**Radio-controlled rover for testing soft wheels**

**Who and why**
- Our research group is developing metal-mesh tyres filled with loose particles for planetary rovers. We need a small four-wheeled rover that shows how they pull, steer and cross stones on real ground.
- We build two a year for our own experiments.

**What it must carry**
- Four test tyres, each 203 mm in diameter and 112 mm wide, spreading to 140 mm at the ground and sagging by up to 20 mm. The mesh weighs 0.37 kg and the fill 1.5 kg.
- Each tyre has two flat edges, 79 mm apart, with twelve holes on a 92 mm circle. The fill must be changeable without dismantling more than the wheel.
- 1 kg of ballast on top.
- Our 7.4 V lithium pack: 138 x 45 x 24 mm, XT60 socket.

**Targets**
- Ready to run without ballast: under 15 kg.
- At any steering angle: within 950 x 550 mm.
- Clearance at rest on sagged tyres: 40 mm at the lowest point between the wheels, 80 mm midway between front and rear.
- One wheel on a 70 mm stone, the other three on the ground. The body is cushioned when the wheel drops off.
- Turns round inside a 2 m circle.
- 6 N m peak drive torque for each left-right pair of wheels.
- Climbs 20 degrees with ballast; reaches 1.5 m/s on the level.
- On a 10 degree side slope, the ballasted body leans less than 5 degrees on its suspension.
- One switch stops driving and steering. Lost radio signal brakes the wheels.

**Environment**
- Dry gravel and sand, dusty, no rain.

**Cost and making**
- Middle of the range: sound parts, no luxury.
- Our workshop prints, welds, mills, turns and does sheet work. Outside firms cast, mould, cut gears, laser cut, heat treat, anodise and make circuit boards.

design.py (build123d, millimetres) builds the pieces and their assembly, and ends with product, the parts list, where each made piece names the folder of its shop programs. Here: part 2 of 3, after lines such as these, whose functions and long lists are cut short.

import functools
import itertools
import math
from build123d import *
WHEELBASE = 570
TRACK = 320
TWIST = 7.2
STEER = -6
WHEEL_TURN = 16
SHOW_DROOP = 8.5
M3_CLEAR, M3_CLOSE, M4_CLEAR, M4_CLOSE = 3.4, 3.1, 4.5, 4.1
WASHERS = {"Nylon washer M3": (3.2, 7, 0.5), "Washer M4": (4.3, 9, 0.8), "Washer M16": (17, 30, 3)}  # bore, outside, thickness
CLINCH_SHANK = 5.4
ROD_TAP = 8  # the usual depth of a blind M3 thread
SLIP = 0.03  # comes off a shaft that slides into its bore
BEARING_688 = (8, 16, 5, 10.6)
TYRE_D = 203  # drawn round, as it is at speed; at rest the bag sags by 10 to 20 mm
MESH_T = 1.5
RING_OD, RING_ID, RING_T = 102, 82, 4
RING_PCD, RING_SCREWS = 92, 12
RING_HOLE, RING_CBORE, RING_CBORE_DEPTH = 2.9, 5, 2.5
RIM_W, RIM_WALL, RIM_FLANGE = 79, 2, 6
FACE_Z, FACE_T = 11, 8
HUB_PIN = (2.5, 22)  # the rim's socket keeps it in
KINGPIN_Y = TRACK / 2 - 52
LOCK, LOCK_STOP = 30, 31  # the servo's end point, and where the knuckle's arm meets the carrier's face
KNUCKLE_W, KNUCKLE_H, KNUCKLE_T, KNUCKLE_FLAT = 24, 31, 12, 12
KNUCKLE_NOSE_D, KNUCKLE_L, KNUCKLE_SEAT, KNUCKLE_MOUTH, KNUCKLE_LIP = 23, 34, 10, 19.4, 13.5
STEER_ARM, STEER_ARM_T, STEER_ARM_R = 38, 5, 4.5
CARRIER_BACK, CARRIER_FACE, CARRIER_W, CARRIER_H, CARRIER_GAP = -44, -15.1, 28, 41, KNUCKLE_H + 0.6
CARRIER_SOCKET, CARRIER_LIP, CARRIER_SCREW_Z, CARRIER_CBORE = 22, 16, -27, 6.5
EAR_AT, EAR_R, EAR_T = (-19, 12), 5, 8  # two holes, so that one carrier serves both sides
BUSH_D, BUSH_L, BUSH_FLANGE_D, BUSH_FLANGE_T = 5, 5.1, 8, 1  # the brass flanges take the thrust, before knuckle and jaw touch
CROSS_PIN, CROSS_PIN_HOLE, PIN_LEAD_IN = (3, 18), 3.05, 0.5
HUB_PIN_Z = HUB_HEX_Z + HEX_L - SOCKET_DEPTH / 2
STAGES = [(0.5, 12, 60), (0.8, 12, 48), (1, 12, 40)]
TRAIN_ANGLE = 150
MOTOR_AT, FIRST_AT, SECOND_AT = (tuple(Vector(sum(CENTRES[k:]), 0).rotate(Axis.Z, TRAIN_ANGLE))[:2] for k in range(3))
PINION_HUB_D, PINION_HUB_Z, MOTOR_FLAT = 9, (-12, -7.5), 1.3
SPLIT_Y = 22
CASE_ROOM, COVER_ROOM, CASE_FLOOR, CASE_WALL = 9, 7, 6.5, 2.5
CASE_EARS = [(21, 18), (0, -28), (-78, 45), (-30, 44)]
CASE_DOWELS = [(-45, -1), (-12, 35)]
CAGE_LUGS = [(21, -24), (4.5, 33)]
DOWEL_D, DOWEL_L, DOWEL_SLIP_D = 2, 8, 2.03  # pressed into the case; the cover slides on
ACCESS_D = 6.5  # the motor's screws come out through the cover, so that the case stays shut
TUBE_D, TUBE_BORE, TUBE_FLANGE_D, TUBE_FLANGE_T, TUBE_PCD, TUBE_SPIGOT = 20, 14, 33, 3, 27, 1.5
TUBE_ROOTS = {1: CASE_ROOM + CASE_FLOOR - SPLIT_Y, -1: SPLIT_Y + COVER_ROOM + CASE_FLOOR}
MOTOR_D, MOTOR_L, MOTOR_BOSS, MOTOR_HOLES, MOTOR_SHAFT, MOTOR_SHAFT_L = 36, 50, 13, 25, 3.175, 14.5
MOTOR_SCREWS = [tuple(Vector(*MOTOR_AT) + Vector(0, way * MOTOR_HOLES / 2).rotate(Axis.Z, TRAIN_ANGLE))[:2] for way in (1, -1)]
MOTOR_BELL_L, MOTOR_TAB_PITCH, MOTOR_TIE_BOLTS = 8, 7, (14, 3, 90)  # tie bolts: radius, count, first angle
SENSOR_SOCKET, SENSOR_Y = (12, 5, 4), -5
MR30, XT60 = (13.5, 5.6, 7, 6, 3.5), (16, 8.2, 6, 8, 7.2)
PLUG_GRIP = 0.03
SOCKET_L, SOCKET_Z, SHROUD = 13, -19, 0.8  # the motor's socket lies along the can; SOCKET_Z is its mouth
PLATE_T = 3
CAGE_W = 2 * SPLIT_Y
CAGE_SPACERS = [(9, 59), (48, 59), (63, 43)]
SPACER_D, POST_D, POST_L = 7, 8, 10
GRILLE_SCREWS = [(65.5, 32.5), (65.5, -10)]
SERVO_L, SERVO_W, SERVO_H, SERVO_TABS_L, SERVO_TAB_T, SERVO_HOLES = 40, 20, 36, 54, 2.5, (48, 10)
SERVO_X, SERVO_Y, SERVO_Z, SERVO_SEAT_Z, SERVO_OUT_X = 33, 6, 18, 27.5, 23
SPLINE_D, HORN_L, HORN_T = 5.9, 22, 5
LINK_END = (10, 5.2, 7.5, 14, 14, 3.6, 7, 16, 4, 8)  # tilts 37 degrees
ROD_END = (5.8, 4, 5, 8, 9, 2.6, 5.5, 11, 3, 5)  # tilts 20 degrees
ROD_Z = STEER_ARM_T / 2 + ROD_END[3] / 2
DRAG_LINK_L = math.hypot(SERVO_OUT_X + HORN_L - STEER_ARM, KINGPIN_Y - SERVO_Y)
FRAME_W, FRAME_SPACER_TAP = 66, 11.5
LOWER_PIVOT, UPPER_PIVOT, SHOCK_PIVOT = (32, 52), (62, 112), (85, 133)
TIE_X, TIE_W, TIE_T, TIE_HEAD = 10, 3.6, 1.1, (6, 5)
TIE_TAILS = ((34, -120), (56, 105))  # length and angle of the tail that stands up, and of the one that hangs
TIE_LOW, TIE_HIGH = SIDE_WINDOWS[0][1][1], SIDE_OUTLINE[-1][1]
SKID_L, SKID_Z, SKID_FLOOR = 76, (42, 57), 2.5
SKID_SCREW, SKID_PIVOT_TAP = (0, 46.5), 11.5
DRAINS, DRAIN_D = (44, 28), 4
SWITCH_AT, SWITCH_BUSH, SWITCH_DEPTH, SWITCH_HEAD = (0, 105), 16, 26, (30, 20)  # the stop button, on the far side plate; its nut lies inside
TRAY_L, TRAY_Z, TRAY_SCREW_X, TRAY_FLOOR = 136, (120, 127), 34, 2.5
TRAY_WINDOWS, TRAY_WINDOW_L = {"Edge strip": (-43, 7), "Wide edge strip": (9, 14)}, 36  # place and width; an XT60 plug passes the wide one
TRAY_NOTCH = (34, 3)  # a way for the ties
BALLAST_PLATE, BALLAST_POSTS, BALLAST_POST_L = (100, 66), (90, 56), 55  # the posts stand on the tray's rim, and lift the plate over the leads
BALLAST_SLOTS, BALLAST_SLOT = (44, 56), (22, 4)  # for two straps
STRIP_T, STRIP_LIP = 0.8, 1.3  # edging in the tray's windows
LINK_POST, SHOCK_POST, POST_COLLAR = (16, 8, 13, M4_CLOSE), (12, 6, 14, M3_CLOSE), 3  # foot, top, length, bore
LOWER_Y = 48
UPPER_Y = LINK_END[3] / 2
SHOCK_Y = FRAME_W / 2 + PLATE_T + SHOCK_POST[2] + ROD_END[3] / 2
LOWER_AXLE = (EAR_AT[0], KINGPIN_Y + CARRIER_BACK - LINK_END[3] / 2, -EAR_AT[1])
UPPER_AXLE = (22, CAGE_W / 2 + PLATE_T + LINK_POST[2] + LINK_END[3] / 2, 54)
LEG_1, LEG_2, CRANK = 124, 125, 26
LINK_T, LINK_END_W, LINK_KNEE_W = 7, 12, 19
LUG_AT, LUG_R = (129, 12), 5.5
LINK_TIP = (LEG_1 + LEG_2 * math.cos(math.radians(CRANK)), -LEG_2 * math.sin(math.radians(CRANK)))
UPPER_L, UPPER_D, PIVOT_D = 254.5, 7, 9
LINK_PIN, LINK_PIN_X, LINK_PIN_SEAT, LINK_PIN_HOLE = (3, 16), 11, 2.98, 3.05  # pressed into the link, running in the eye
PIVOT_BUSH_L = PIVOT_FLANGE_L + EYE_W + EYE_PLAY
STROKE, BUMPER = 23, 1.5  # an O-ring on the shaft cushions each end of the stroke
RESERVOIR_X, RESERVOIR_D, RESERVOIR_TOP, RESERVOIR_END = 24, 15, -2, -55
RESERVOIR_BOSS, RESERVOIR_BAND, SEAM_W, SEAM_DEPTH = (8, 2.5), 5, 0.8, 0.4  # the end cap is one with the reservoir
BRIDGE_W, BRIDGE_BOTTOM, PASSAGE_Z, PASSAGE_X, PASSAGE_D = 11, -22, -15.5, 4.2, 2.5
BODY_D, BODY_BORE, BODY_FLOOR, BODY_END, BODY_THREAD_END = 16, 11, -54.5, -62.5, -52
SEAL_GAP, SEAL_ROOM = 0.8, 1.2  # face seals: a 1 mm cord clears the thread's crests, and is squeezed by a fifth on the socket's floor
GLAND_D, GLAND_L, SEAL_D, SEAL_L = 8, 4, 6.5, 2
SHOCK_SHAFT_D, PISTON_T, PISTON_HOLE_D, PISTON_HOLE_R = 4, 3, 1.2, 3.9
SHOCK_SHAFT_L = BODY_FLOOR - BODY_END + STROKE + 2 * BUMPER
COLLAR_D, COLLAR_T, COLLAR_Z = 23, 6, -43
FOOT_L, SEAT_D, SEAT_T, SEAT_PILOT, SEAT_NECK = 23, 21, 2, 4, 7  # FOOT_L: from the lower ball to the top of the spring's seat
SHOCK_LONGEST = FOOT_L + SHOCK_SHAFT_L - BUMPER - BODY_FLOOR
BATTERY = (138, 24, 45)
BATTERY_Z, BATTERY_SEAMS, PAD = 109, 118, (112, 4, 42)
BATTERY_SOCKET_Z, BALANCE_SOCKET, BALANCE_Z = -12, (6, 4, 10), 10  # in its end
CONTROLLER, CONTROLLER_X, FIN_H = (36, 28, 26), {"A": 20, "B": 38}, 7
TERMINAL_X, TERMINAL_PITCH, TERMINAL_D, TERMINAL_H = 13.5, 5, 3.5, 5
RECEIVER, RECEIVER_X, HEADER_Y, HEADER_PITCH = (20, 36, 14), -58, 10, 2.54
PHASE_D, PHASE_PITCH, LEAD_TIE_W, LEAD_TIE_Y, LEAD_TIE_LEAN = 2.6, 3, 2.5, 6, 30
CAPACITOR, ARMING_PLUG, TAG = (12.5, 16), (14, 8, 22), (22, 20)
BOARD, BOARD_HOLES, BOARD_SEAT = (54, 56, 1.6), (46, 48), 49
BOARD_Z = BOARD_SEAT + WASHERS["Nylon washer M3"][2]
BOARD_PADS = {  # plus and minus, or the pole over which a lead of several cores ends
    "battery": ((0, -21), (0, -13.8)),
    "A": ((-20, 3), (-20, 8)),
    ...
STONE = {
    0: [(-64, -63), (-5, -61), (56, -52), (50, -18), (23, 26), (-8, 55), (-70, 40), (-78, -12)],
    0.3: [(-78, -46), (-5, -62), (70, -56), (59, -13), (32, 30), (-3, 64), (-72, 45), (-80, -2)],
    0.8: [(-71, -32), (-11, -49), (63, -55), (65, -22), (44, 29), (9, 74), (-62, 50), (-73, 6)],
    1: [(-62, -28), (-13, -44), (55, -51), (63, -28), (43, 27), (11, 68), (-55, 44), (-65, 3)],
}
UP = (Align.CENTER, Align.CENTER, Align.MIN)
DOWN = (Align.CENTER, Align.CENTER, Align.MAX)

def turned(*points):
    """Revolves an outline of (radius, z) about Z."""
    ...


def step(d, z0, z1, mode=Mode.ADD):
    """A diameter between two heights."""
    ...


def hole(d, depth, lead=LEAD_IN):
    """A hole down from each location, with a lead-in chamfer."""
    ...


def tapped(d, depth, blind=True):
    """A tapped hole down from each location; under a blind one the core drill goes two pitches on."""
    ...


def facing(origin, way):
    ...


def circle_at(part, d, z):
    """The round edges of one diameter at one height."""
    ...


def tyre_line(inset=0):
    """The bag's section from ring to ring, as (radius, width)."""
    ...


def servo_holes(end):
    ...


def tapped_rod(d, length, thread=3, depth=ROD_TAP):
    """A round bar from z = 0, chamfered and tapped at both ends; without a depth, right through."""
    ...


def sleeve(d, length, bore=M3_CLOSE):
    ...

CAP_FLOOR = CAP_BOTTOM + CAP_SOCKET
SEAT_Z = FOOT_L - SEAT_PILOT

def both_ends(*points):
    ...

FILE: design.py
def make_skid():
    """The belly: a pan between the side plates that carries the lower links and the board."""
    low, high = SKID_Z
    with BuildPart() as skid:
        with Locations((0, 0, low)):
            Box(SKID_L, FRAME_W, high - low, align=UP)
        with BuildSketch(Plane.XY.offset(BOARD_SEAT)):
            RectangleRounded(BOARD[0] + 1, BOARD[1] + 1, 3.2)
        extrude(amount=high - BOARD_SEAT, mode=Mode.SUBTRACT)
        with BuildSketch(Plane.XY.offset(low + SKID_FLOOR)) as well:
            Rectangle(BOARD[0] + 1, BOARD_HOLES[1] - 8)
            Rectangle(BOARD_HOLES[0] - 8, BOARD[1] + 1)
            fillet(well.vertices(), 3.2)
        extrude(amount=high - low, mode=Mode.SUBTRACT)
        with Locations((0, 0, low + SKID_FLOOR)):
            with GridLocations(*DRAINS, 2, 2):
                hole(DRAIN_D, SKID_FLOOR, 0)
        with Locations((0, 0, BOARD_SEAT)):
            with GridLocations(*BOARD_HOLES, 2, 2):
                tapped(3, BOARD_SEAT - low, blind=False)
        with Locations(*(facing((x, way * FRAME_W / 2, z), (0, way, 0)) for x, z in both_ends(LOWER_PIVOT) for way in (1, -1))):
            tapped(4, SKID_PIVOT_TAP)
        with Locations(*(facing((SKID_SCREW[0], way * FRAME_W / 2, SKID_SCREW[1]), (0, way, 0)) for way in (1, -1))):
            tapped(3, (FRAME_W - BOARD[1] - 1) / 2, blind=False)
    return skid.part


def make_tray():
    low, high = TRAY_Z
    with BuildPart() as tray:
        with Locations((0, 0, low)):
            Box(TRAY_L, FRAME_W, high - low, align=UP)
        with BuildSketch(Plane.XY.offset(low)):
            RectangleRounded(TRAY_L - 6, FRAME_W - 22, 5.5)
        extrude(amount=high - low - TRAY_FLOOR, mode=Mode.SUBTRACT)
        with BuildSketch(Plane.XY.offset(low)):
            for x, width in TRAY_WINDOWS.values():
                with Locations((x, 0)):
                    RectangleRounded(width, TRAY_WINDOW_L, 3.2)
            with GridLocations(0, FRAME_W + TRAY_NOTCH[1], 1, 2):
                RectangleRounded(TRAY_NOTCH[0], 3 * TRAY_NOTCH[1], 3.2)
        extrude(amount=high - low, mode=Mode.SUBTRACT)
        with Locations((0, 0, high)):
            with GridLocations(*BALLAST_POSTS, 2, 2):
                hole(M3_CLEAR, high - low, 0)
        with Locations(*(facing((x, way * FRAME_W / 2, z), (0, way, 0)) for x, z in both_ends((TRAY_SCREW_X, sum(TRAY_Z) / 2)) for way in (1, -1))):
            tapped(3, ROD_TAP)
    return tray.part


def make_ballast_plate():
    with BuildPart() as plate:
        with BuildSketch():
            RectangleRounded(*BALLAST_PLATE, 5)
            with GridLocations(*BALLAST_POSTS, 2, 2):
                Circle(M3_CLEAR / 2, mode=Mode.SUBTRACT)
            with GridLocations(*BALLAST_SLOTS, 2, 2):
                SlotOverall(*BALLAST_SLOT, mode=Mode.SUBTRACT)
        extrude(amount=PLATE_T)
    return plate.part


def make_ballast_post():
    return tapped_rod(SPACER_D, BALLAST_POST_L)


def make_frame_spacer():
    return tapped_rod(SPACER_D, FRAME_W, 3, FRAME_SPACER_TAP)


def make_pivot_sleeve():
    return sleeve(PIVOT_D, FRAME_W / 2 - LINK_END[3], M4_CLOSE)


def make_pivot_nut():
    return tapped_rod(PIVOT_D, FRAME_W / 2 - LINK_END[3], 4, None)


def make_battery_pad():
    with BuildPart() as pad:
        with BuildSketch():
            RectangleRounded(PAD[0], PAD[2], 3)
        extrude(amount=PAD[1])
    return pad.part


def make_power_board():
    with BuildPart() as board:
        with BuildSketch():
            RectangleRounded(*BOARD[:2], 3)
            with GridLocations(*BOARD_HOLES, 2, 2):
                Circle(3.2 / 2, mode=Mode.SUBTRACT)
        extrude(amount=BOARD[2])
    return board.part


# Bought parts

HEADS = {"ISO4762": {2.5: (4.5, 2.5, 2), 3: (5.5, 3, 2.5), 4: (7, 4, 3)}, "ISO7380": {3: (5.7, 1.65, 2), 4: (7.6, 2.2, 2.5)}}  # across, high, key


def make_screw(standard, d, length):
    across, high, key = HEADS[standard][d]
    with BuildPart() as screw:
        if standard == "ISO7380":
            turned((0, 0), (across / 2, 0), (across / 2, 0.25), (across / 2 - 0.6, 1.1), (key * 0.65, high), (0, high))
        else:
            turned((0, 0), (across / 2, 0), (across / 2, high - 0.3), (across / 2 - 0.3, high), (0, high))
        step(d, -length, 0)
        with BuildSketch(Plane.XY.offset(high)):
            RegularPolygon(key / 2, 6, major_radius=False)
        extrude(amount=-0.55 * high, mode=Mode.SUBTRACT)
    return screw.part


def make_nut(d, flats, high, insert=0):
    with BuildPart() as nut:
        step(flats * 1.15, 0, high)
        chamfer(nut.edges().filter_by(GeomType.CIRCLE), flats * 0.07)
        with BuildSketch():
            RegularPolygon(flats / 2, 6, major_radius=False)
        extrude(amount=high, mode=Mode.INTERSECT)
        if insert:
            step(flats - 0.4, high, high + insert)
        Hole(d / 2)
    return nut.part


def make_clinch_nut():
    with BuildPart() as nut:
        step(7.9, 0, 2)
        step(CLINCH_SHANK, -0.9, 0)
        Hole(4 / 2)
    return nut.part


def make_washer(bore, outside, thickness):
    with BuildPart() as washer:
        step(outside, 0, thickness)
        Hole(bore / 2)
    return washer.part


def make_pin(d, length):
    with BuildPart() as pin:
        step(d, 0, length)
        chamfer(pin.edges().filter_by(GeomType.CIRCLE), d / 10)
    return pin.part


def make_set_screw(d, length):
    with BuildPart() as screw:
        step(d, -length, 0)
        with BuildSketch():
            RegularPolygon(d / 4, 6, major_radius=False)
        extrude(amount=-0.4 * d, mode=Mode.SUBTRACT)
    return screw.part


def make_blanking_plug():
    with BuildPart() as plug:
        step(ACCESS_D + 2.5, 0, 1.2)
        step(ACCESS_D + 0.3, -5, 0)
        chamfer(circle_at(plug, ACCESS_D + 0.3, -5), 0.6)
    return plug.part


def make_bearing_ring(bearing, outer):
    bore, outside, width, shoulder = bearing
    with BuildPart() as ring:
        step(outside if outer else shoulder, 0, width)
        Hole((shoulder + 0.2 if outer else bore) / 2)
        chamfer([edge for z in (0, width) for edge in circle_at(ring, outside if outer else bore, z)], 0.2)
    return ring.part


def make_o_ring(bore, cord):
    with BuildPart() as ring:
        Torus((bore + cord) / 2, cord / 2)
    return ring.part


def make_ball(sizes):
    ball, neck, foot, length = sizes[:4]
    with BuildPart() as part:
        waist = ball / 2 * 0.95
        turned((0, -length / 2), (foot / 2, -length / 2), (foot / 2, 0.4 - length / 2), (neck / 2, -waist), (neck / 2, waist), (foot / 2, length / 2 - 0.4), (foot / 2, length / 2), (0, length / 2))
        Sphere(ball / 2)
        Hole((sizes[8] + 0.05) / 2)
    return part.part


def make_ball_end(sizes):
    """The eye lies round Z; shank and stud point along +X."""
    ball, _, _, _, eye, width, shank, reach, stud, stud_length = sizes
    with BuildPart() as end:
        Cylinder(eye / 2, width)
        with BuildSketch():
            Polygon((0, 0), (reach + stud_length, 0), (reach + stud_length, stud / 2), (reach, stud / 2), (reach, shank / 2), (eye / 2 + 3, shank / 2), (eye / 2 - 1, width / 2 - 0.1), (0, width / 2 - 0.1), align=None)
        revolve(axis=Axis.X)
        Sphere(ball / 2 + 0.02, mode=Mode.SUBTRACT)
    return end.part


def make_motor_can():
    """The face lies on z = 0, and the shaft points up."""
    with BuildPart() as can:
        step(MOTOR_D, MOTOR_BELL_L - MOTOR_L, 0)
        step(MOTOR_BOSS - SLIP, 0, 3)
        with Locations((0, 0, 3)):
            hole(MOTOR_SHAFT + 0.05, MOTOR_L - 5, 0)
        step(16, 13.8 - MOTOR_L, -7.8, Mode.SUBTRACT)
        with GridLocations(0, MOTOR_HOLES, 1, 2):
            hole(3, 5, 0)
    return can.part


def make_motor_end_bell():
    with BuildPart() as bell:
        step(MOTOR_D, -MOTOR_L, MOTOR_BELL_L - MOTOR_L)
        chamfer(circle_at(bell, MOTOR_D, -MOTOR_L), 1)
        with Locations((0, SENSOR_Y, -MOTOR_L)):
            Box(*SENSOR_SOCKET, align=UP, mode=Mode.SUBTRACT)
        with Locations((0, 0, -MOTOR_L)):
            with PolarLocations(*MOTOR_TIE_BOLTS):
                Cylinder(2, 1.5, align=UP, mode=Mode.SUBTRACT)
        with Locations((0, -MOTOR_D / 2, MOTOR_BELL_L / 2 - MOTOR_L)):
            with GridLocations(MOTOR_TAB_PITCH, 0, 3, 1):
                Box(4, 6, 1)  # solder tabs
    return bell.part


def make_motor_tie_bolt():
    with BuildPart() as bolt:
        step(3.8, 0, 1.5)
        with BuildSketch():
            RegularPolygon(0.75, 6, major_radius=False)
        extrude(amount=1, mode=Mode.SUBTRACT)
    return bolt.part


def make_sensor_plug():
    width, thick, depth = SENSOR_SOCKET
    with BuildPart() as plug:
        Box(width + PLUG_GRIP, thick + PLUG_GRIP, depth + 1.5, align=DOWN)
    return plug.part


def keyed(sizes, inset=0):
    """A connector's section; two cut corners let it in one way round only."""
    with BuildSketch() as section:
        Rectangle(sizes[0] - 2 * inset, sizes[1] - 2 * inset)
        chamfer(section.vertices().group_by(Axis.X)[-1], sizes[1] / 4)
    return section.sketch


def keyed_plug(sizes):
    """The grip stands on z = 0, and the nose goes down into the socket."""
    with BuildPart() as plug:
        extrude(keyed(sizes), sizes[2])
        extrude(keyed(sizes, SHROUD - PLUG_GRIP / 2), -sizes[3])
    return plug.part


def make_motor_plug():
    return keyed_plug(MR30)


def make_battery_plug():
    return keyed_plug(XT60)


def make_motor_socket():
    with BuildPart() as socket:
        extrude(keyed(MR30), -SOCKET_L)
        extrude(keyed(MR30, SHROUD), -MR30[3], mode=Mode.SUBTRACT)
    return socket.part


def make_motor_tie():
    """Round the can and the socket that lies on it, so that the leads never flex at the solder tabs"""
    r, half = MOTOR_D / 2, MR30[0] / 2
    corner = Vector(half, -r - MR30[1])
    touch = (corner.normalized() * r).rotate(Axis.Z, math.degrees(math.acos(r / corner.length)))
    with BuildPart() as tie:
        with BuildSketch(mode=Mode.PRIVATE) as inside:
            with BuildLine():
                Polyline((-touch.X, touch.Y), (-corner.X, corner.Y), corner, touch)
                ThreePointArc(touch, (0, r), (-touch.X, touch.Y))
            make_face()
        with BuildSketch():
            offset(inside.sketch, TIE_T)
            with Locations((0, corner.Y - 2)):
                Rectangle(4.5, 4)  # the head
            add(inside.sketch, mode=Mode.SUBTRACT)
        extrude(amount=LEAD_TIE_W / 2, both=True)
    return tie.part


def make_motor_rotor():
    with BuildPart() as rotor:
        step(MOTOR_SHAFT, 9 - MOTOR_L, MOTOR_SHAFT_L)
        step(15, 14 - MOTOR_L, -8)  # magnet
        with Locations((MOTOR_FLAT, 0, 3.5)):
            Box(MOTOR_SHAFT, MOTOR_SHAFT, MOTOR_SHAFT_L, align=(Align.MIN, Align.CENTER, Align.MIN), mode=Mode.SUBTRACT)
    return rotor.part


def make_servo_case():
    """Built as it hangs on the axle, output downward."""
    with BuildPart() as case:
        with BuildSketch(Plane.XY.offset(SERVO_Z)):
            with Locations((SERVO_X, SERVO_Y)):
                RectangleRounded(SERVO_L, SERVO_W, 1.5)
        extrude(amount=SERVO_H)
        with BuildSketch(Plane.XY.offset(SERVO_SEAT_Z)):
            with Locations((SERVO_X, SERVO_Y)):
                RectangleRounded(SERVO_TABS_L, SERVO_W - 1, 1.5)
            with Locations(*servo_holes(1), *servo_holes(-1)):
                Circle(M3_CLEAR / 2, mode=Mode.SUBTRACT)
        extrude(amount=-SERVO_TAB_T)
        with Locations((SERVO_OUT_X, SERVO_Y)):
            step(13, SERVO_Z - 2, SERVO_Z)
            step(SPLINE_D + 0.05, SERVO_Z - 2, SERVO_Z + 10, Mode.SUBTRACT)
    return case.part


HORN_Z = ROD_Z + ROD_END[3] / 2


def make_servo_output():
    with BuildPart() as output:
        step(SPLINE_D, HORN_Z + 2, SERVO_Z + 10)
        step(3, HORN_Z + 2, HORN_Z + 8, Mode.SUBTRACT)
    return output.part


def make_servo_arm():
    with BuildPart() as arm:
        with BuildSketch(Plane.XY.offset(HORN_Z)):
            Circle(5.5)
            with Locations((HORN_L / 2, 0)):
                SlotCenterToCenter(HORN_L, 7)
            Circle(M3_CLOSE / 2, mode=Mode.SUBTRACT)
            with Locations((HORN_L, 0)):
                Circle(3 / 2, mode=Mode.SUBTRACT)
        extrude(amount=HORN_T)
        step(SPLINE_D, HORN_Z + 2, HORN_Z + HORN_T, Mode.SUBTRACT)
    return arm.part


BATTERY_SOCKET = Plane((-BATTERY[0] / 2, 0, BATTERY_SOCKET_Z), (0, 0, 1), (-1, 0, 0))


def make_battery():
    """A hard case with two end caps. One holds the XT60 socket, and the balance socket for charging."""
    length, thick, high = BATTERY
    with BuildPart() as battery:
        Box(*BATTERY)
        fillet(battery.edges(), 2)
        with BuildSketch(*(Plane.YZ.offset(way * BATTERY_SEAMS / 2) for way in (1, -1))):
            Rectangle(thick, high)
            RectangleRounded(thick - 2 * SEAM_DEPTH, high - 2 * SEAM_DEPTH, 2, mode=Mode.SUBTRACT)
        extrude(amount=SEAM_W / 2, both=True, mode=Mode.SUBTRACT)
        extrude(BATTERY_SOCKET * keyed(XT60, SHROUD), -XT60[3], mode=Mode.SUBTRACT)
        with Locations((-length / 2, 0, BALANCE_Z)):
            Box(*BALANCE_SOCKET, align=(Align.MIN, Align.CENTER, Align.CENTER), mode=Mode.SUBTRACT)
    return battery.part


def make_stop_button():
    """A latching mushroom button; the panel's face is z = 0."""
    head, high = SWITCH_HEAD
    with BuildPart() as button:
        step(SWITCH_BUSH, -SWITCH_DEPTH, 0)
        step(22, 0, high / 2)
        step(head, high / 2, high)
        chamfer(circle_at(button, head, high), 2)
        with Locations((0, 0, -SWITCH_DEPTH)):
            with GridLocations(4, 0, 2, 1):
                Box(2, 0.8, 5, align=DOWN)  # lugs
    return button.part


def make_receiver():
    with BuildPart() as receiver:
        Box(*RECEIVER, align=UP)
        fillet(receiver.edges().filter_by(Axis.Z), 2)
        with Locations((0, HEADER_Y, RECEIVER[2])):
            with GridLocations(0, HEADER_PITCH, 1, 5):
                Box(8, 2, 3, align=DOWN, mode=Mode.SUBTRACT)
    return receiver.part


def make_controller():
    """Five solder posts stand at its outer end: minus, three phases, plus."""
    length, width, high = CONTROLLER
    with BuildPart() as controller:
        with BuildSketch():
            RectangleRounded(length, width, 2)
        extrude(amount=high - FIN_H)
        with Locations((TERMINAL_X, 0, high - FIN_H)):
            with GridLocations(0, TERMINAL_PITCH, 1, 5):
                Cylinder(TERMINAL_D / 2, TERMINAL_H, align=UP)
    return controller.part


def make_heat_sink():
    length, width, high = CONTROLLER
    with BuildPart() as sink:
        with Locations((-4, 0, high - FIN_H)):
            Box(length - 10, width - 4, 2, align=UP)
            with GridLocations(0, 4.5, 1, 6):
                Box(length - 10, 1.5, FIN_H, align=UP)
    return sink.part


def make_capacitor():
    with BuildPart() as capacitor:
        step(CAPACITOR[0], 0, CAPACITOR[1])
        fillet(capacitor.edges().filter_by(GeomType.CIRCLE), 1)
    return capacitor.part


def make_arming_plug():
    """A two-pole socket in the battery's plus lead, with the plug that bridges it."""
    width, thick, high = ARMING_PLUG
    with BuildPart() as plug:
        with BuildSketch():
            RectangleRounded(width, thick, 2)
        extrude(amount=-high / 2)
        with BuildSketch():
            RectangleRounded(width - 2, thick - 2, 2)
        extrude(amount=-high)
    return plug.part


def make_lead_tag():
    with BuildPart() as tag:
        step(2.4, -TAG[0] / 2, TAG[0] / 2)
        Box(TAG[1], 0.6, TAG[0])
        Hole(1.4 / 2)
    return tag.part


def make_edge_strip(width):
    with BuildPart() as strip:
        with BuildSketch(Plane.XY.offset(STRIP_T)):
            window = RectangleRounded(width, TRAY_WINDOW_L, 3.2)
            offset(amount=STRIP_LIP)
            offset(window, -STRIP_T, mode=Mode.SUBTRACT)
        extrude(amount=-TRAY_FLOOR - 2 * STRIP_T)
        with BuildSketch():
            Rectangle(TRAY_L, FRAME_W)
            RectangleRounded(width, TRAY_WINDOW_L, 3.2, mode=Mode.SUBTRACT)
        extrude(amount=-TRAY_FLOOR, mode=Mode.SUBTRACT)
    return strip.part


def make_lead_tie():
    """Goes slantwise round a frame spacer and the three phase leads that cross it"""
    r, half = SPACER_D / 2, 2.5 * PHASE_PITCH
    with BuildPart() as tie:
        with BuildSketch(mode=Mode.PRIVATE) as inside:
            Polygon((4, -r), (half, 0), (half, r + PHASE_PITCH), (-half, r + PHASE_PITCH), (-half, 0), (-4, -r), align=None)
            fillet(inside.vertices(), 1)
        with BuildSketch():
            offset(inside.sketch, TIE_T)
            with Locations((0, -r - 2)):
                Rectangle(4.5, 4)  # the head
            add(inside.sketch, mode=Mode.SUBTRACT)
        extrude(amount=LEAD_TIE_W / 2, both=True)
    return tie.part


def make_cable_tie(hanging=False):
    """Round the battery, over the side plate and back through its middle window; X is across the frame, Y is up."""
    inner = -FRAME_W / 2
    outer = inner - PLATE_T - PAD[1] - BATTERY[1]
    top, bottom = BATTERY_Z + BATTERY[2] / 2, BATTERY_Z - BATTERY[2] / 2
    head, (tail, angle) = (outer + 5, bottom - 3) if hanging else (inner - 7, TIE_HIGH + 1), TIE_TAILS[hanging]
    with BuildPart() as tie:
        with BuildSketch(mode=Mode.PRIVATE) as inside:
            Polygon((outer, bottom), (inner - PLATE_T, TIE_LOW), (inner, TIE_LOW), (inner, TIE_HIGH), (inner - PLATE_T, TIE_HIGH), (outer, top), align=None)
            fillet(inside.vertices().group_by(Axis.X)[0], 2)
        with BuildSketch():
            offset(inside.sketch, TIE_T)
            with Locations(head):
                Rectangle(*TIE_HEAD)
            add(inside.sketch, mode=Mode.SUBTRACT)
        extrude(amount=TIE_W / 2, both=True)
        with Locations(Pos(*head) * Rot(angle, 0, 0)):
            Box(TIE_T, TIE_W, tail, align=UP)
    return tie.part


def make_stone():
    high = tread_low(wheel_place(standing_frame() * hung_axle(), -1))
    with BuildPart() as stone:
        for share, outline in STONE.items():
            with BuildSketch(Plane.XY.offset(share * high)):
                Polygon(*outline, align=None)
        loft(ruled=True)
    return stone.part




def across(side, y, x=0, z=0):
    """A place whose Z points outward to one side, y from the middle."""
    return Pos(x, side * y, z) * Rot(-90 * side, 0, 0)


def point(place, x=0, y=0, z=0):
    return (place * Pos(x, y, z)).position


def way(place, x, y, z):
    return point(place, x, y, z) - place.position


def frame_balls(side):
    return [Vector(x, side * y, z) for (x, z), y in ((LOWER_PIVOT, LOWER_Y), (UPPER_PIVOT, UPPER_Y), (SHOCK_PIVOT, SHOCK_Y))]


def axle_balls(axle, side):
    return [point(axle, x, side * y, z) for x, y, z in (LOWER_AXLE, UPPER_AXLE)]


def solve(misses, count):
    """Newton's method, from zero."""
    values = [0.0] * count
    for _ in range(8):
        now = misses(values)
        slopes = [misses([v + 1e-3 * (i == k) for i, v in enumerate(values)]) for k in range(count)]
        rows = [[(slopes[k][i] - now[i]) / 1e-3 for k in range(count)] + [now[i]] for i in range(count)]
        for k in range(count):
            rows[k:] = sorted(rows[k:], key=lambda row: -abs(row[k]))
            rows = [row if i == k else [a - b * row[k] / rows[k][k] for a, b in zip(row, rows[k])] for i, row in enumerate(rows)]
        values = [v - rows[k][-1] / rows[k][k] for k, v in enumerate(values)]
    return values


def link_swing(pivot, ball):
    """How far a lower link pitches on its bush and yaws on its pin to point at a ball, and by how much it then misses it."""
    to, arm = ball - pivot, LINK_TIP[0] - LINK_PIN_X
    yaw = math.asin(to.Y / arm)
    reach = LINK_PIN_X + arm * math.cos(yaw)
    pitch = math.atan2(to.Z, to.X) - math.atan2(LINK_TIP[1], reach)
    return math.degrees(pitch), math.degrees(yaw), math.hypot(to.X, to.Z) - math.hypot(reach, LINK_TIP[1])


@functools.cache
def hung_axle(twist=TWIST, drop=0):
    """An axle's place, seen from its end of the frame."""
    place = lambda x, y, pitch, yaw: Pos(WHEELBASE / 2 + x, y, -drop) * Rot(0, 0, yaw) * Rot(-twist, 0, 0) * Rot(0, pitch, 0)

    def misses(q):
        lower, upper = zip(*(zip(frame_balls(side), axle_balls(place(*q), side)) for side in (1, -1)))
        return [link_swing(*ends)[2] for ends in lower] + [(a - b).length - UPPER_L for a, b in upper]

    return place(*solve(misses, 4))


def lower_link_places(side, *pose):
    """The eye's place and the link's; Y is up, and Z points to the right."""
    pivot = frame_balls(side)[0]
    pitch, yaw, _ = link_swing(pivot, axle_balls(hung_axle(*pose), side)[0])
    eye = Pos(pivot) * Rot(90, 0, pitch)
    return eye, eye * Pos(LINK_PIN_X, 0) * Rot(0, yaw, 0) * Pos(-LINK_PIN_X, 0)


def on_lug(side, out, *pose):
    """A place on the outer (1) or inner (-1) face of a lower link's lug."""
    return lower_link_places(side, *pose)[1] * Pos(*LUG_AT) * Rot(90 + 90 * out * side, 0, 0) * Pos(0, 0, LINK_T / 2)


def shock_lengths(*pose):
    return [(frame_balls(side)[2] - point(on_lug(side, 1, *pose), z=ROD_END[3] / 2)).length for side in (1, -1)]


def knuckle_place(axle, side):
    return axle * Pos(0, side * KINGPIN_Y, 0) * Rot(0, 0, STEER) * across(side, 0)


def wheel_place(axle, side):
    return knuckle_place(axle, side) * Pos(0, 0, TRACK / 2 - KINGPIN_Y)


def steering_ball(side, z=0, steer=STEER):
    return Vector(0, side * KINGPIN_Y, z) + Vector(STEER_ARM, 0).rotate(Axis.Z, steer)


def servo_angle(steer):
    ball = lambda angle: Vector(SERVO_OUT_X, SERVO_Y) + Vector(HORN_L, 0).rotate(Axis.Z, angle)
    return solve(lambda q: [(ball(*q) - steering_ball(1, 0, steer)).length - DRAG_LINK_L], 1)[0]


def tread_low(wheel):
    """How high the lowest point of a tyre is."""
    lean = abs(way(wheel, 0, 0, 1).Z)
    return wheel.position.Z - max(p.X * math.sqrt(1 - lean**2) + p.Y * lean for p in tread_points())


@functools.cache
def tread_points():
    return [tyre_line() @ (k / 100) for k in range(51)]


@functools.cache
def standing_frame():
    place = lambda tip: Pos(-WHEELBASE / 2, 0, TYRE_D / 2) * Rot(0, tip, 180) * (Rot(0, 0, 180) * hung_axle()).inverse()
    return place(*solve(lambda q: [tread_low(wheel_place(place(*q) * hung_axle(), 1))], 1))


@functools.cache
def strokes(twist):
    axle_a = standing_frame() * Rot(0, 0, 180) * hung_axle()
    droop = SHOW_DROOP * (1 - twist / TWIST)
    axle_b = lambda rise: axle_a * hung_axle(twist, -rise).inverse() * Rot(0, 0, 180) * hung_axle(twist, droop)
    rise = solve(lambda q: [tread_low(wheel_place(axle_b(*q), 1))], 1)[0]
    lengths = shock_lengths(twist, -rise) + shock_lengths(twist, droop)
    return {f"stroke {name}": now - drawn for name, now, drawn in zip(CORNERS, lengths, 2 * shock_lengths())}


# Putting it together. Each copy is noted with its body and place; each step of the order with the way that it comes from.

PLACES, BODIES, JOINS, JOINTS, LOOPS, COUPLES, STOPS, SPRINGS, DRIVES, WHEELS, CABLES = {}, {"axle A": []}, [], [], [], [], [], [], [], [], []
CORNERS = ("A near", "A far", "B far", "B near")
HEADING = list(Vector(1, 0, 0).rotate(Axis.Z, STEER))


def put(piece, body, place):
    PLACES.setdefault(piece, []).append(place)
    copy = f"{piece}-{len(PLACES[piece])}"
    BODIES.setdefault(body, []).append(copy)
    return copy


def place_of(copy):
    piece, _, number = copy.rpartition("-")
    return PLACES[piece][int(number) - 1]


def xyz(v):
    return list(v)


def first(*copies):
    return {"put": list(copies)}


def comes(copies, direction, travel):
    return {"put": [copies] if isinstance(copies, str) else list(copies), "from": xyz(direction), "travel": travel}


def driven(*copies, travel=30):
    """Screws, nuts and pins come along their own axis."""
    return comes(copies, way(place_of(copies[0]), 0, 0, 1), travel)


def group(name, steps, direction, travel):
    return [{"group": name, "steps": steps}, comes("@" + name, direction, travel)]


def joint(name, kind, on, moves, place, **more):
    JOINTS.append({"name": name, "type": kind, "on": on, "moves": moves, "at": xyz(place.position), "axis": xyz(way(place, 0, 0, 1)), **more})


def loop(a, b, place, **more):
    LOOPS.append({"between": [a, b], "at": xyz(place.position), "axis": xyz(way(place, 0, 0, 1)), **more})


def bearing(name, housing, shaft, place, sliding=False):
    """Both rings, each on its seat. housing and shaft: body and copy. sliding: the outer ring slides into its seat, and is shut in there."""
    rings = [put(f"{name} {ring} ring", body, place) for ring, (body, _) in (("outer", housing), ("inner", shaft))]
    if not sliding:
        JOINS.append([rings[0], housing[1], "press"])
    JOINS.append([rings[1], shaft[1], "press"])  # only a push fit where the outer ring is pressed
    return rings


def ball_end(kind, body, host, centre, toward, ball_body, ball_place):
    """A ball end on a link, with its ball on the body that it is bolted to."""
    shank = (toward - centre).normalized()
    eye = way(host, 0, 0, 1) - shank * way(host, 0, 0, 1).dot(shank)
    return [put(f"{kind} end", body, Plane(centre, shank, eye).location), put(f"{kind} ball", ball_body, ball_place)]


def round_link(piece, kind, sizes, body, ends):
    """A rod with two ball ends. ends: body and place of each ball."""
    a, b = (place.position for _, place in ends)
    line = (b - a).normalized()
    rod = put(piece, body, facing(a + line * sizes[7], line))
    pairs = [ball_end(kind, body, place, place.position, other, holder, place) for (holder, place), other in zip(ends, (b, a))]
    return [first(rod), comes(pairs[0], -line, 20), comes(pairs[1], line, 20)]


def fit_wheel(body, place):
    """place: the wheel's middle, Z outward."""
    out = way(place, 0, 0, 1)
    rim, bag, fill = (put(piece, body, place) for piece in ("Rim", "Tyre bag", "Fill"))
    steps = [first(rim), {"put": [bag], "in_place": "opened"}]
    for face in (place * Rot(180, 0, 0), place):
        ring = face * Pos(0, 0, RIM_W / 2 + MESH_T)
        if face is place:
            steps.append({"put": [fill], "in_place": "poured"})
        steps.append(driven(put("Bead ring", body, ring)))
        steps.append(driven(*(put("Screw M2.5x8", body, ring * at * Pos(0, 0, RING_T - RING_CBORE_DEPTH)) for at in PolarLocations(RING_PCD / 2, RING_SCREWS))))
    seat = place * Pos(0, 0, FACE_Z + FACE_T)
    washer, nut = put("Washer M16", body, seat), put("Wheel nut", body, seat * Pos(0, 0, WASHERS["Washer M16"][2]))
    return bag, group(body, steps, out, 90) + [driven(washer, travel=40), driven(nut, travel=40)]

def fit_gear_train(tag, axle):
    """Case, motor and the three stages. Returns the spool and the steps."""
    beam, spool_body, second_body, first_body, rotor_body = (f"{part} {tag}" for part in ("axle", "spool", "second shaft", "first shaft", "rotor"))
    case_place = axle * across(-1, SPLIT_Y)
    out = way(case_place, 0, 0, 1)
    at = lambda xy, z=0, turn=0: case_place * Pos(*xy, z) * Rot(0, 0, turn)
    case, cover = put("Gear case", beam, case_place), put("Gear cover", beam, case_place)

    # Each wheel shows a tooth to its pinion's gap
    spool_turn = -WHEEL_TURN
    gap = lambda count: TRAIN_ANGLE + 180 + 180 / count
    spool = put("Spool", spool_body, at((0, 0), 0, spool_turn))
    second = put("Second shaft", second_body, at(SECOND_AT, 0, gap(STAGES[2][1]) - (spool_turn - TRAIN_ANGLE) * STAGES[2][2] / STAGES[2][1]))
    second_wheel = put("Second wheel", second_body, at(SECOND_AT, 0, TRAIN_ANGLE))
    first_shaft = put("First shaft", first_body, at(FIRST_AT, 0, gap(STAGES[1][1])))
    first_wheel = put("First wheel", first_body, at(FIRST_AT, 0, TRAIN_ANGLE))
    pinion_place = at(MOTOR_AT, 0, gap(STAGES[0][1]))
    pinion, set_screw = put("Motor pinion", rotor_body, pinion_place), put("Set screw M3x3", rotor_body, pinion_place * facing((MOTOR_FLAT + 3, 0, sum(PINION_HUB_Z) / 2), (1, 0, 0)))
    motor_place = at(MOTOR_AT, -CASE_ROOM - CASE_FLOOR, TRAIN_ANGLE + 180)
    can, bell, rotor = put("Motor can", beam, motor_place), put("Motor end bell", beam, motor_place), put("Motor rotor", rotor_body, pinion_place * Pos(0, 0, -CASE_ROOM - CASE_FLOOR))
    bolts = [put("Motor tie bolt", beam, motor_place * Pos(0, 0, -MOTOR_L) * bolt_at) for bolt_at in PolarLocations(*MOTOR_TIE_BOLTS)]
    JOINS.extend([[second_wheel, second, "press"], [first_wheel, first_shaft, "press"]])

    drive = f"drive {tag}"
    for name, body, xy in ((drive, spool_body, (0, 0)), (second_body, second_body, SECOND_AT), (first_body, first_body, FIRST_AT), (rotor_body, rotor_body, MOTOR_AT)):
        joint(name, "hinge", beam, body, at(xy) * Rot(180 * (tag == "B"), 0, 0))
    for follows, leads, pair, (_, small, large) in zip((rotor_body, first_body, second_body), (first_body, second_body, drive), ([pinion, first_wheel], [first_shaft, second_wheel], [second, spool]), STAGES):
        COUPLES.append({"follows": follows, "drive": leads, "ratio": -large / small, "between": pair})
    # 1800 rpm/V at 7.4 V, 5.3 mN m/A at 12 A rated and 20 A peak, 85% through the gears
    DRIVES.append({"joint": drive, "by": [can, rotor], "rated": 3.6, "peak": 6, "speed": 1150, "brake": False})

    halves, lay = [], {first_shaft: [], second: []}
    for half, z, flip in ((case, -CASE_ROOM, 180), (cover, COVER_ROOM, 0)):
        seat = lambda xy: at(xy, z) * Rot(flip, 0, 0)
        outward = way(seat((0, 0)), 0, 0, 1)
        for body, shaft, xy in ((first_body, first_shaft, FIRST_AT), (second_body, second, SECOND_AT)):
            lay[shaft].append(comes(bearing("Bearing 695", (beam, half), (body, shaft), seat(xy), sliding=True), outward, 10))
        main = bearing("Bearing 6800", (beam, half), (spool_body, spool), seat((0, 0)))
        root = seat((0, 0)) * Pos(0, 0, CASE_FLOOR)
        tube = put("Long tube" if flip else "Short tube", beam, root)
        screws = [put("Screw M3x8", beam, root * hole_at * Pos(0, 0, TUBE_FLANGE_T)) for hole_at in PolarLocations(TUBE_PCD / 2, 4, 45)]
        halves.append([first(half), comes(tube, outward, 20), driven(*screws, travel=12), comes(main, -outward, 20)])
    dowels = [put("Dowel 2x8", beam, at(xy, -DOWEL_L / 2)) for xy in CASE_DOWELS]
    plugs = [put("Blanking plug", beam, at(xy, COVER_ROOM + CASE_FLOOR)) for xy in MOTOR_SCREWS]
    JOINS.extend([*([dowel, case, "press"] for dowel in dowels), *([plug, cover, "press"] for plug in plugs)])

    # Each lay shaft takes its wheel and both bearings on the press, with the anvil under its other end. The train is meshed, and lowered in as one
    sideways = way(at((0, 0), 0, TRAIN_ANGLE), 1, 0, 0)
    train = [
        first(spool),
        *group(second_body, [first(second), comes(second_wheel, out, 20), *lay[second]], sideways, 30),
        *group(first_body, [first(first_shaft), comes(first_wheel, -out, 20), *lay[first_shaft]], sideways, 30),
    ]
    return spool, [
        *halves[0],
        driven(*dowels),
        *group(f"motor {tag}", [first(can, bell, rotor, *bolts), comes(pinion, out, 15), driven(set_screw, travel=10)], -out, 30),
        driven(*(put("Screw M3x10", beam, at(xy, -CASE_ROOM)) for xy in MOTOR_SCREWS)),
        *group(f"gear train {tag}", train, out, 30),
        *group(f"cover {tag}", halves[1], out, 30),
        driven(*(put("Screw M3x20", beam, at(xy, COVER_ROOM + CASE_FLOOR)) for xy in CASE_EARS)),
        driven(*plugs, travel=10),
    ]


def fit_corner(tag, axle, side, name, spool):
    """Carrier, knuckle, jointed shaft and wheel. Returns the steps on the axle, and those of the wheel."""
    beam, spool_body, knuckle_body, wheel_body, barrel_body = f"axle {tag}", f"spool {tag}", f"knuckle {name}", f"wheel {name}", f"barrel {name}"
    fixed = axle * across(side, KINGPIN_Y)
    steered, turned_shaft = knuckle_place(axle, side), fixed * Rot(0, 0, side * WHEEL_TURN)
    along, out, barrel_way = way(fixed, 0, 0, 1), way(steered, 0, 0, 1), way(turned_shaft, 1, 0, 0)
    pin_way = out.cross(barrel_way).normalized()
    spun = Plane(fixed.position, pin_way.cross(out), out).location
    carrier, knuckle = put("Carrier", beam, fixed), put("Knuckle", knuckle_body, steered)
    shaft = put("Long half shaft" if side > 0 else "Short half shaft", spool_body, turned_shaft)
    barrel = put("Joint barrel", barrel_body, Plane(fixed.position, pin_way.cross(barrel_way), barrel_way).location)
    stub, hub = put("Stub axle", wheel_body, spun), put("Wheel hub", wheel_body, spun * Pos(0, 0, KNUCKLE_L))
    cross_pin = put("Cross pin", barrel_body, spun * Rot(-90, 0, 0) * Pos(0, 0, -CROSS_PIN[1] / 2))
    hub_pin = put("Hub pin", wheel_body, spun * Pos(0, 0, KNUCKLE_L + HUB_PIN_Z) * Rot(-90, 0, 0) * Pos(0, 0, -HUB_PIN[1] / 2))
    set_screw = put("Set screw M3x3", barrel_body, place_of(barrel) * Pos(0, 0, CROSS_PIN[0] / 2 + 3))
    JOINS.append([hub_pin, hub, "press"])  # a drive fit, m6 in H7
    support = bearing("Bearing 6800", (beam, carrier), (spool_body, shaft), fixed * Pos(0, 0, CARRIER_BACK + CARRIER_SOCKET))
    inner, outer = (bearing("Bearing 688", (knuckle_body, knuckle), (wheel_body, stub), steered * Pos(0, 0, z)) for z in (KNUCKLE_SEAT, KNUCKLE_L - BEARING_688[2]))
    tyre, wheel_steps = fit_wheel(wheel_body, spun * Pos(0, 0, TRACK / 2 - KINGPIN_Y))

    joint(f"kingpin {name}", "hinge", beam, knuckle_body, axle * Pos(0, side * KINGPIN_Y, 0), range=[-LOCK_STOP - STEER, LOCK_STOP - STEER])
    STOPS.append({"joint": f"kingpin {name}", "at": -side * LOCK_STOP - STEER, "between": [knuckle, carrier]})  # the tie rod passes it on to the other knuckle
    joint(wheel_body, "hinge", knuckle_body, wheel_body, steered * Pos(0, 0, KNUCKLE_L) * Rot(180 * (out.Y < 0), 0, 0))
    joint(barrel_body, "hinge", spool_body, barrel_body, place_of(barrel))
    loop(barrel_body, wheel_body, spun * Rot(-90, 0, 0) * Pos(0, 0, 1.5))
    if name != "B near":
        WHEELS.append([wheel_body, tyre])

    upright = [steered * Rot(-90 * up, 0, 0) for up in (1, -1)]
    # The set screw goes in loose, and is tightened through the cup's key hole once the pin is in
    jointed = [first(shaft), comes(barrel, barrel_way, 15), driven(set_screw, travel=10), comes(stub, out, 15), comes(cross_pin, pin_way, 20)]
    # A hollow anvil backs the inner bearing through the empty outer seat; the outer bearing follows, under a sleeve that bears on both its rings
    hub_steps = [first(knuckle), comes(inner, -out, 25), *group(f"jointed shaft {name}", jointed, -out, 85), comes(outer, out, 45), comes(hub, out, 45), comes(hub_pin, pin_way, 30)]
    steps = group(f"carrier {name}", [first(carrier), comes(support, -along, CARRIER_SOCKET + 10)], along, CARRIER_SOCKET + 10)
    steps += [driven(put("Screw M3x8", beam, fixed * facing((0, up * (CARRIER_H / 2 - CARRIER_CBORE), CARRIER_SCREW_Z), (0, up, 0)))) for up in (1, -1)]
    steps += group(knuckle_body, hub_steps, along, 145)
    for place in upright:
        steps.append(driven(put("Kingpin bush", knuckle_body, place * Pos(0, 0, KNUCKLE_H / 2))))
        steps.append(driven(put("Screw M3x12", knuckle_body, place * Pos(0, 0, KNUCKLE_H / 2 + BUSH_L + BUSH_FLANGE_T))))
    return steps, wheel_steps


def fit_cage(tag, axle, names):
    """Servo, cage and steering rods."""
    beam, arm_body, drag_body, tie_body = (f"{part} {tag}" for part in ("axle", "servo arm", "drag link", "tie rod"))
    forward, left, up = (way(axle, *v) for v in ((1, 0, 0), (0, 1, 0), (0, 0, 1)))
    outside = CAGE_W / 2 + PLATE_T
    under = lambda x, y, z: axle * facing((x, y, z), (0, 0, -1))
    output_place = axle * Pos(SERVO_OUT_X, SERVO_Y, 0) * Rot(0, 0, servo_angle(STEER))
    case, output, arm = put("Servo case", beam, axle), put("Servo output", arm_body, output_place), put("Servo arm", arm_body, output_place)
    joint(f"steer {tag}", "hinge", beam, arm_body, output_place * Pos(0, 0, SERVO_Z), range=[servo_angle(way * LOCK) - servo_angle(STEER) for way in (-1, 1)])
    DRIVES.append({"joint": f"steer {tag}", "by": [case, output], "rated": 2.4, "peak": 4.9, "speed": 300})

    arm_ball = (arm_body, output_place * Pos(HORN_L, 0, ROD_Z))
    knuckle_ball = lambda side, z: (f"knuckle {names[side]}", axle * Pos(steering_ball(side, z)))
    drag_ends, tie_ends = [arm_ball, knuckle_ball(1, ROD_Z)], [knuckle_ball(1, -ROD_Z), knuckle_ball(-1, -ROD_Z)]
    for body, ((holder, place), (other, end)) in ((drag_body, drag_ends), (tie_body, tie_ends)):
        joint(body, "ball", holder, body, place)
        loop(body, other, end, type="ball")

    servo = [first(case, output), comes(put("Grille", beam, axle), up, 20), comes(put("Servo post", beam, axle), up, 20)]
    servo.append(driven(*(put("Screw M3x10", beam, under(*xy, SERVO_SEAT_Z - SERVO_TAB_T)) for xy in servo_holes(1) + servo_holes(-1))))
    servo += [comes(arm, -up, 10), driven(put("Screw M3x6", arm_body, under(SERVO_OUT_X, SERVO_Y, HORN_Z)))]
    servo += group(drag_body, round_link("Drag link", "Rod", ROD_END, drag_body, drag_ends), -up, 20)
    servo.append(driven(put("Screw M3x12", arm_body, output_place * facing((HORN_L, 0, HORN_Z - ROD_END[3]), (0, 0, -1)))))
    steps = group(f"servo {tag}", servo, forward, 80)

    spacers = [put("Cage spacer", beam, axle * across(1, -CAGE_W / 2, *xz)) for xz in CAGE_SPACERS]
    lug_spacer = put("Lug spacer", beam, axle * across(1, TUBE_ROOTS[1], *CAGE_LUGS[0]))
    for side in (-1, 1):
        at = lambda xz, y=outside: axle * across(side, y, *xz)
        plate = put("Cage plate", beam, axle * across(-1, -side * (CAGE_W / 2 + PLATE_T * (side > 0))))
        nut = put("Clinch nut M4", beam, at(UPPER_AXLE[::2], CAGE_W / 2) * Rot(180, 0, 0))
        JOINS.append([nut, plate, "press"])
        steps += [{"group": plate, "steps": [first(plate), driven(nut)]}, {"put": ["@" + plate], "path": [xyz(left * side * 8), xyz(forward * 90)]}]
        if side < 0:
            steps += [comes(lug_spacer, forward, 30), comes(spacers, up, 30)]
        long_screws = CAGE_LUGS if side < 0 else []
        short_screws = [xz for xz in CAGE_SPACERS[:2] + GRILLE_SCREWS + CAGE_LUGS if xz not in long_screws]
        steps.append(driven(*(put("Button screw M3x10", beam, at(xz)) for xz in short_screws), *(put("Button screw M3x25", beam, at(xz)) for xz in long_screws)))
        steps.append(driven(put("Post", beam, at(CAGE_SPACERS[2]))))
        steps.append(driven(put("Button screw M3x20", beam, at(CAGE_SPACERS[2], outside + POST_L))))
    steps += group(tie_body, round_link("Tie rod", "Rod", ROD_END, tie_body, tie_ends), left, 270)
    for side, screw, top in ((1, "Screw M3x30", HORN_Z), (-1, "Screw M3x18", STEER_ARM_T / 2)):
        body, place = knuckle_ball(side, top)
        steps += [driven(put(screw, body, place)), driven(put("Lock nut M3", body, under(*steering_ball(side, -HORN_Z))))]
    return steps


def fit_shock(names, end, side):
    """end: the frame, seen from this axle's end."""
    name = names[side]
    body, rod, link_body = f"shock {name}", f"shock rod {name}", f"lower link {name}"
    half = ROD_END[3] / 2
    top, foot = end * across(side, SHOCK_Y, *SHOCK_PIVOT), end * on_lug(side, 1) * Pos(0, 0, half)
    length = (top.position - foot.position).length
    line = (top.position - foot.position) / length
    place = Plane(top.position, line.cross(way(foot, 0, 0, -side)), line).location
    at = lambda z, x=0: place * Pos(x, 0, z)
    upper_eye = ball_end("Rod", body, foot, top.position, foot.position, "frame", top)
    lower_eye = ball_end("Rod", rod, foot, foot.position, top.position, link_body, foot)
    cap, barrel, gland = put("Shock cap", body, place), put("Shock body", body, place), put("Gland", body, at(BODY_END))
    seat, shaft = put("Spring seat", rod, at(-length)), put("Shock shaft", rod, at(FOOT_L - length))
    under_piston = FOOT_L - length + SHOCK_SHAFT_L
    piston, nut = put("Piston", rod, at(under_piston)), put("Lock nut M2.5", rod, at(under_piston + PISTON_T))
    rebound, bump = (put("O-ring 4x1.5", rod, at(z)) for z in (under_piston - BUMPER / 2, FOOT_L - length + BUMPER / 2))
    coil = put("Extended spring" if side > 0 else "Compressed spring", body, at(SEAT_Z - length))
    JOINS.append([gland, barrel, "press"])

    stroke, droop = f"stroke {name}", SHOCK_LONGEST - length
    joint(rod, "ball", link_body, rod, at(-length), range={"turn": [-10, 10]})
    partner = {"after": {f"stroke {names[1]}": 0}} if side < 0 else {}
    joint(stroke, "slide", rod, body, at(BODY_END), range=[droop - STROKE, droop], lifted=True, **partner)
    loop(body, "frame", top, type="ball")
    STOPS.extend([{"joint": stroke, "at": droop, "between": [rebound, barrel]}, {"joint": stroke, "at": droop - STROKE, "between": [bump, gland]}])
    SPRINGS.append({"copy": coil, "from": [body, xyz(at(COLLAR_Z).position)], "to": [rod, xyz(at(SEAT_Z - length).position)]})

    seal_z = CAP_FLOOR - SEAL_GAP / 2
    steps = [first(barrel), comes(put("O-ring 4x1.5", body, at(BODY_END + GLAND_L + SEAL_L / 2)), -line, 10), comes(gland, -line, 10)]
    steps += group(f"piston {name}", [first(shaft), comes(piston, line, 10), comes(nut, line, 10), comes(rebound, -line, 50)], line, 80)
    lock = put("Collar screw", body, at(COLLAR_Z + COLLAR_T / 2, -BODY_D / 2 - 3) * Rot(0, -90, 0))
    steps += [comes(put("Preload collar", body, at(COLLAR_Z)), line, 30), driven(lock, travel=10), comes(put("O-ring 12.5x1", body, at(seal_z)), line, 10)]
    reservoir = [first(put("Reservoir", body, at(0, RESERVOIR_X))), comes(put("O-ring 8.5x1", body, at(seal_z, RESERVOIR_X)), line, 10)]
    plug = put("Set screw M3x3", body, at(PASSAGE_Z, RESERVOIR_X + RESERVOIR_D / 2 - 0.3) * Rot(0, 90, 0))  # set in thread sealant
    steps += [comes(cap, line, 15), driven(plug), *group(f"reservoir {name}", reservoir, -line, 15), comes(upper_eye, line, 15)]
    steps += [comes(bump, -line, 15), comes(coil, -line, 70), comes(seat, -line, 15), comes(lower_eye, -line, 15)]
    return [
        *group(body, steps, way(place, 1, 0, 0), 40),
        driven(put("Screw M3x20", link_body, foot * Pos(0, 0, half))),
        driven(put("Lock nut M3", link_body, end * on_lug(side, -1)), travel=8),
        comes(put("Shock post", "frame", end * across(side, FRAME_W / 2 + PLATE_T, *SHOCK_PIVOT)), way(end, 0, 0, 1), 30),
        driven(put("Button screw M3x35", "frame", top * Pos(0, 0, half)), travel=40),
    ]


def fit_links(tag, end, side, name):
    """Returns the steps of the upper link at the frame, of the lower link at the frame, and of both at the axle."""
    axle, beam, eye_body, lower, upper = end * hung_axle(), f"axle {tag}", f"eye {name}", f"lower link {name}", f"upper link {name}"
    pivot, inner = end * across(side, FRAME_W / 2 + PLATE_T, *LOWER_PIVOT), end * across(side, UPPER_Y, *UPPER_PIVOT)
    low, high = (axle * across(side, y, x, z) for x, y, z in (LOWER_AXLE, UPPER_AXLE))
    eye_place, link_place = (end * place for place in lower_link_places(side))
    pin_place = link_place * facing((LINK_PIN_X, 0, 0), (0, 1, 0))
    link, eye, pin = put("Lower link", lower, link_place), put("Pivot eye", eye_body, eye_place), put("Dowel 3x16", lower, pin_place * Pos(0, 0, -LINK_PIN[1] / 2))
    JOINS.append([pin, link, "press"])
    knee, out = point(link_place, LEG_1), way(pivot, 0, 0, 1)
    steps = [first(link), comes(eye, way(eye_place, -1, 0, 0), 15), driven(pin, travel=20), comes(put("Pivot bush", "frame", pivot), -out, 15)]
    steps.append(comes(ball_end("Link", lower, link_place, low.position, knee, beam, low), (low.position - knee).normalized(), 20))
    washer = pivot * Pos(0, 0, PIVOT_BUSH_L)

    # The shocks' stroke ends each axle's roll at 29 degrees either way, before a ball end binds, and its heave at 58 mm in all
    if name == "A near":
        joint(lower, "ball", beam, lower, low)
        joint(eye_body, "hinge", lower, eye_body, pin_place)
        joint("frame", "hinge", eye_body, "frame", eye_place)
    else:
        joint(eye_body, "hinge", "frame", eye_body, eye_place)
        joint(lower, "hinge", eye_body, lower, pin_place)
        if side > 0:
            joint(beam, "ball", lower, beam, low)
        else:
            loop(lower, beam, low, type="ball")
    joint(upper, "ball", "frame", upper, facing(inner.position, high.position - inner.position), range={"turn": [-15, 15]})
    loop(upper, beam, high, type="ball")
    half = LINK_END[3] / 2
    return (
        group(upper, round_link("Upper link", "Link", LINK_END, upper, [("frame", inner), (beam, high)]), way(end, 1, 0, 0), 60),
        group(lower, steps, out, 30) + [driven(put("Washer M4", "frame", washer), travel=10), driven(put("Button screw M4x30", "frame", washer * Pos(0, 0, WASHERS["Washer M4"][2])), travel=40)],
        [
            driven(put("Screw M4x30", beam, low * Pos(0, 0, half + EAR_T)), travel=35),
            {"put": [put("Lock nut M4", beam, low * Pos(0, 0, -half) * Rot(180, 0, 0))], "path": [xyz(way(axle, 0, -8.5 * side, 0)), xyz(way(axle, -20, 0, -40))]},
            comes(put("Link post", beam, high * Pos(0, 0, -half - LINK_POST[2])), way(axle, 0, 0, 1), 30),
            driven(put("Screw M4x35", beam, high * Pos(0, 0, half)), travel=40),
        ],
    )


def fit_frame(frame, upper_links):
    up, left = way(frame, 0, 0, 1), way(frame, 0, 1, 0)
    outside = FRAME_W / 2 + PLATE_T
    at = lambda side, y, xz: frame * across(side, y, *xz)
    tray_screws = both_ends((TRAY_SCREW_X, sum(TRAY_Z) / 2))
    board = frame * Pos(0, 0, BOARD_Z)
    washers = [put("Nylon washer M3", "frame", frame * xy * Pos(0, 0, BOARD_SEAT)) for xy in GridLocations(*BOARD_HOLES, 2, 2)]
    steps = [first(put("Skid", "frame", frame)), comes(washers, up, 20), comes(put("Power board", "frame", board), up, 20)]
    steps.append(driven(*(put("Button screw M3x8", "frame", board * xy * Pos(0, 0, BOARD[2])) for xy in GridLocations(*BOARD_HOLES, 2, 2))))
    plates = {side: put("Side plate", "frame", frame * across(-1, -side * (FRAME_W / 2 + PLATE_T * (side > 0)))) for side in (-1, 1)}
    tray = put("Tray", "frame", frame)
    posts = [put("Ballast post", "frame", frame * xy * Pos(0, 0, TRAY_Z[1])) for xy in GridLocations(*BALLAST_POSTS, 2, 2)]
    post_screws = [put("Screw M3x12", "frame", frame * xy * facing((0, 0, TRAY_Z[0]), (0, 0, -1))) for xy in GridLocations(*BALLAST_POSTS, 2, 2)]
    for side in (-1, 1):
        if side > 0:
            button, nut = put("Stop button", "frame", at(side, outside, SWITCH_AT)), put("Stop button nut", "frame", at(side, FRAME_W / 2, SWITCH_AT) * Rot(180, 0, 0))
            steps += group("far side", [first(plates[side]), comes(button, left, 35), driven(nut, travel=30)], left, 30)
        else:
            steps += [comes(plates[side], -left, 20), *group("tray", [first(tray), comes(posts, up, 20), driven(*post_screws)], up, 30), comes([put("Frame spacer", "frame", at(1, -FRAME_W / 2, xz)) for xz in both_ends(SHOCK_PIVOT)], up, 30)]
        steps.append(driven(put("Button screw M3x8", "frame", at(side, outside, SKID_SCREW)), *(put("Button screw M3x10", "frame", at(side, outside, xz)) for xz in tray_screws)))
    steps += upper_links
    for xz in both_ends(UPPER_PIVOT):
        steps.append(comes([put(piece, "frame", at(side, LINK_END[3], xz)) for piece, side in (("Pivot sleeve", 1), ("Pivot nut", -1))], -up, 30))
        steps += [driven(put("Button screw M4x10", "frame", at(-1, outside, xz))), driven(put("Screw M4x60", "frame", at(1, outside, xz)), travel=70)]
    return steps, plates[-1], tray


def lead(d, colour, *legs):
    """A smooth cable. Each leg is a body, a place, and points in that place."""
    stops = [(body, point(place, *at)) for body, place, *points in legs for at in points]
    runs = [(b - a).normalized() for (_, a), (_, b) in zip(stops, stops[1:])]
    ways = [(a + b).normalized() for a, b in zip(runs[:1] + runs, runs + runs[-1:])]
    CABLES.append({"d": d, "finish": f"{colour} plastic", "through": [[body, xyz(at), xyz(along)] for (body, at), along in zip(stops, ways)]})


def terminal(tag, k, out=0, up=0):
    """A controller's solder post, counted from the middle one, seen from its end of the frame."""
    return (CONTROLLER_X[tag] + TERMINAL_X + out, k * TERMINAL_PITCH, TRAY_Z[1] + CONTROLLER[2] - FIN_H + TERMINAL_H - 1 + up)


def pad(name, pole=0):
    """The last stretch of a lead, down onto the power board."""
    return [(*BOARD_PADS[name][pole], BOARD_Z + BOARD[2] + up) for up in (18, 0)]


def header(k):
    """The first stretch of a lead, up from the receiver."""
    return [(RECEIVER_X, HEADER_Y + k * HEADER_PITCH, TRAY_Z[1] + RECEIVER[2] + up) for up in (-3, 6)]


ON_SPACER = Pos(SHOCK_PIVOT[0], LEAD_TIE_Y, SHOCK_PIVOT[1]) * Rot(0, LEAD_TIE_LEAN, 0)
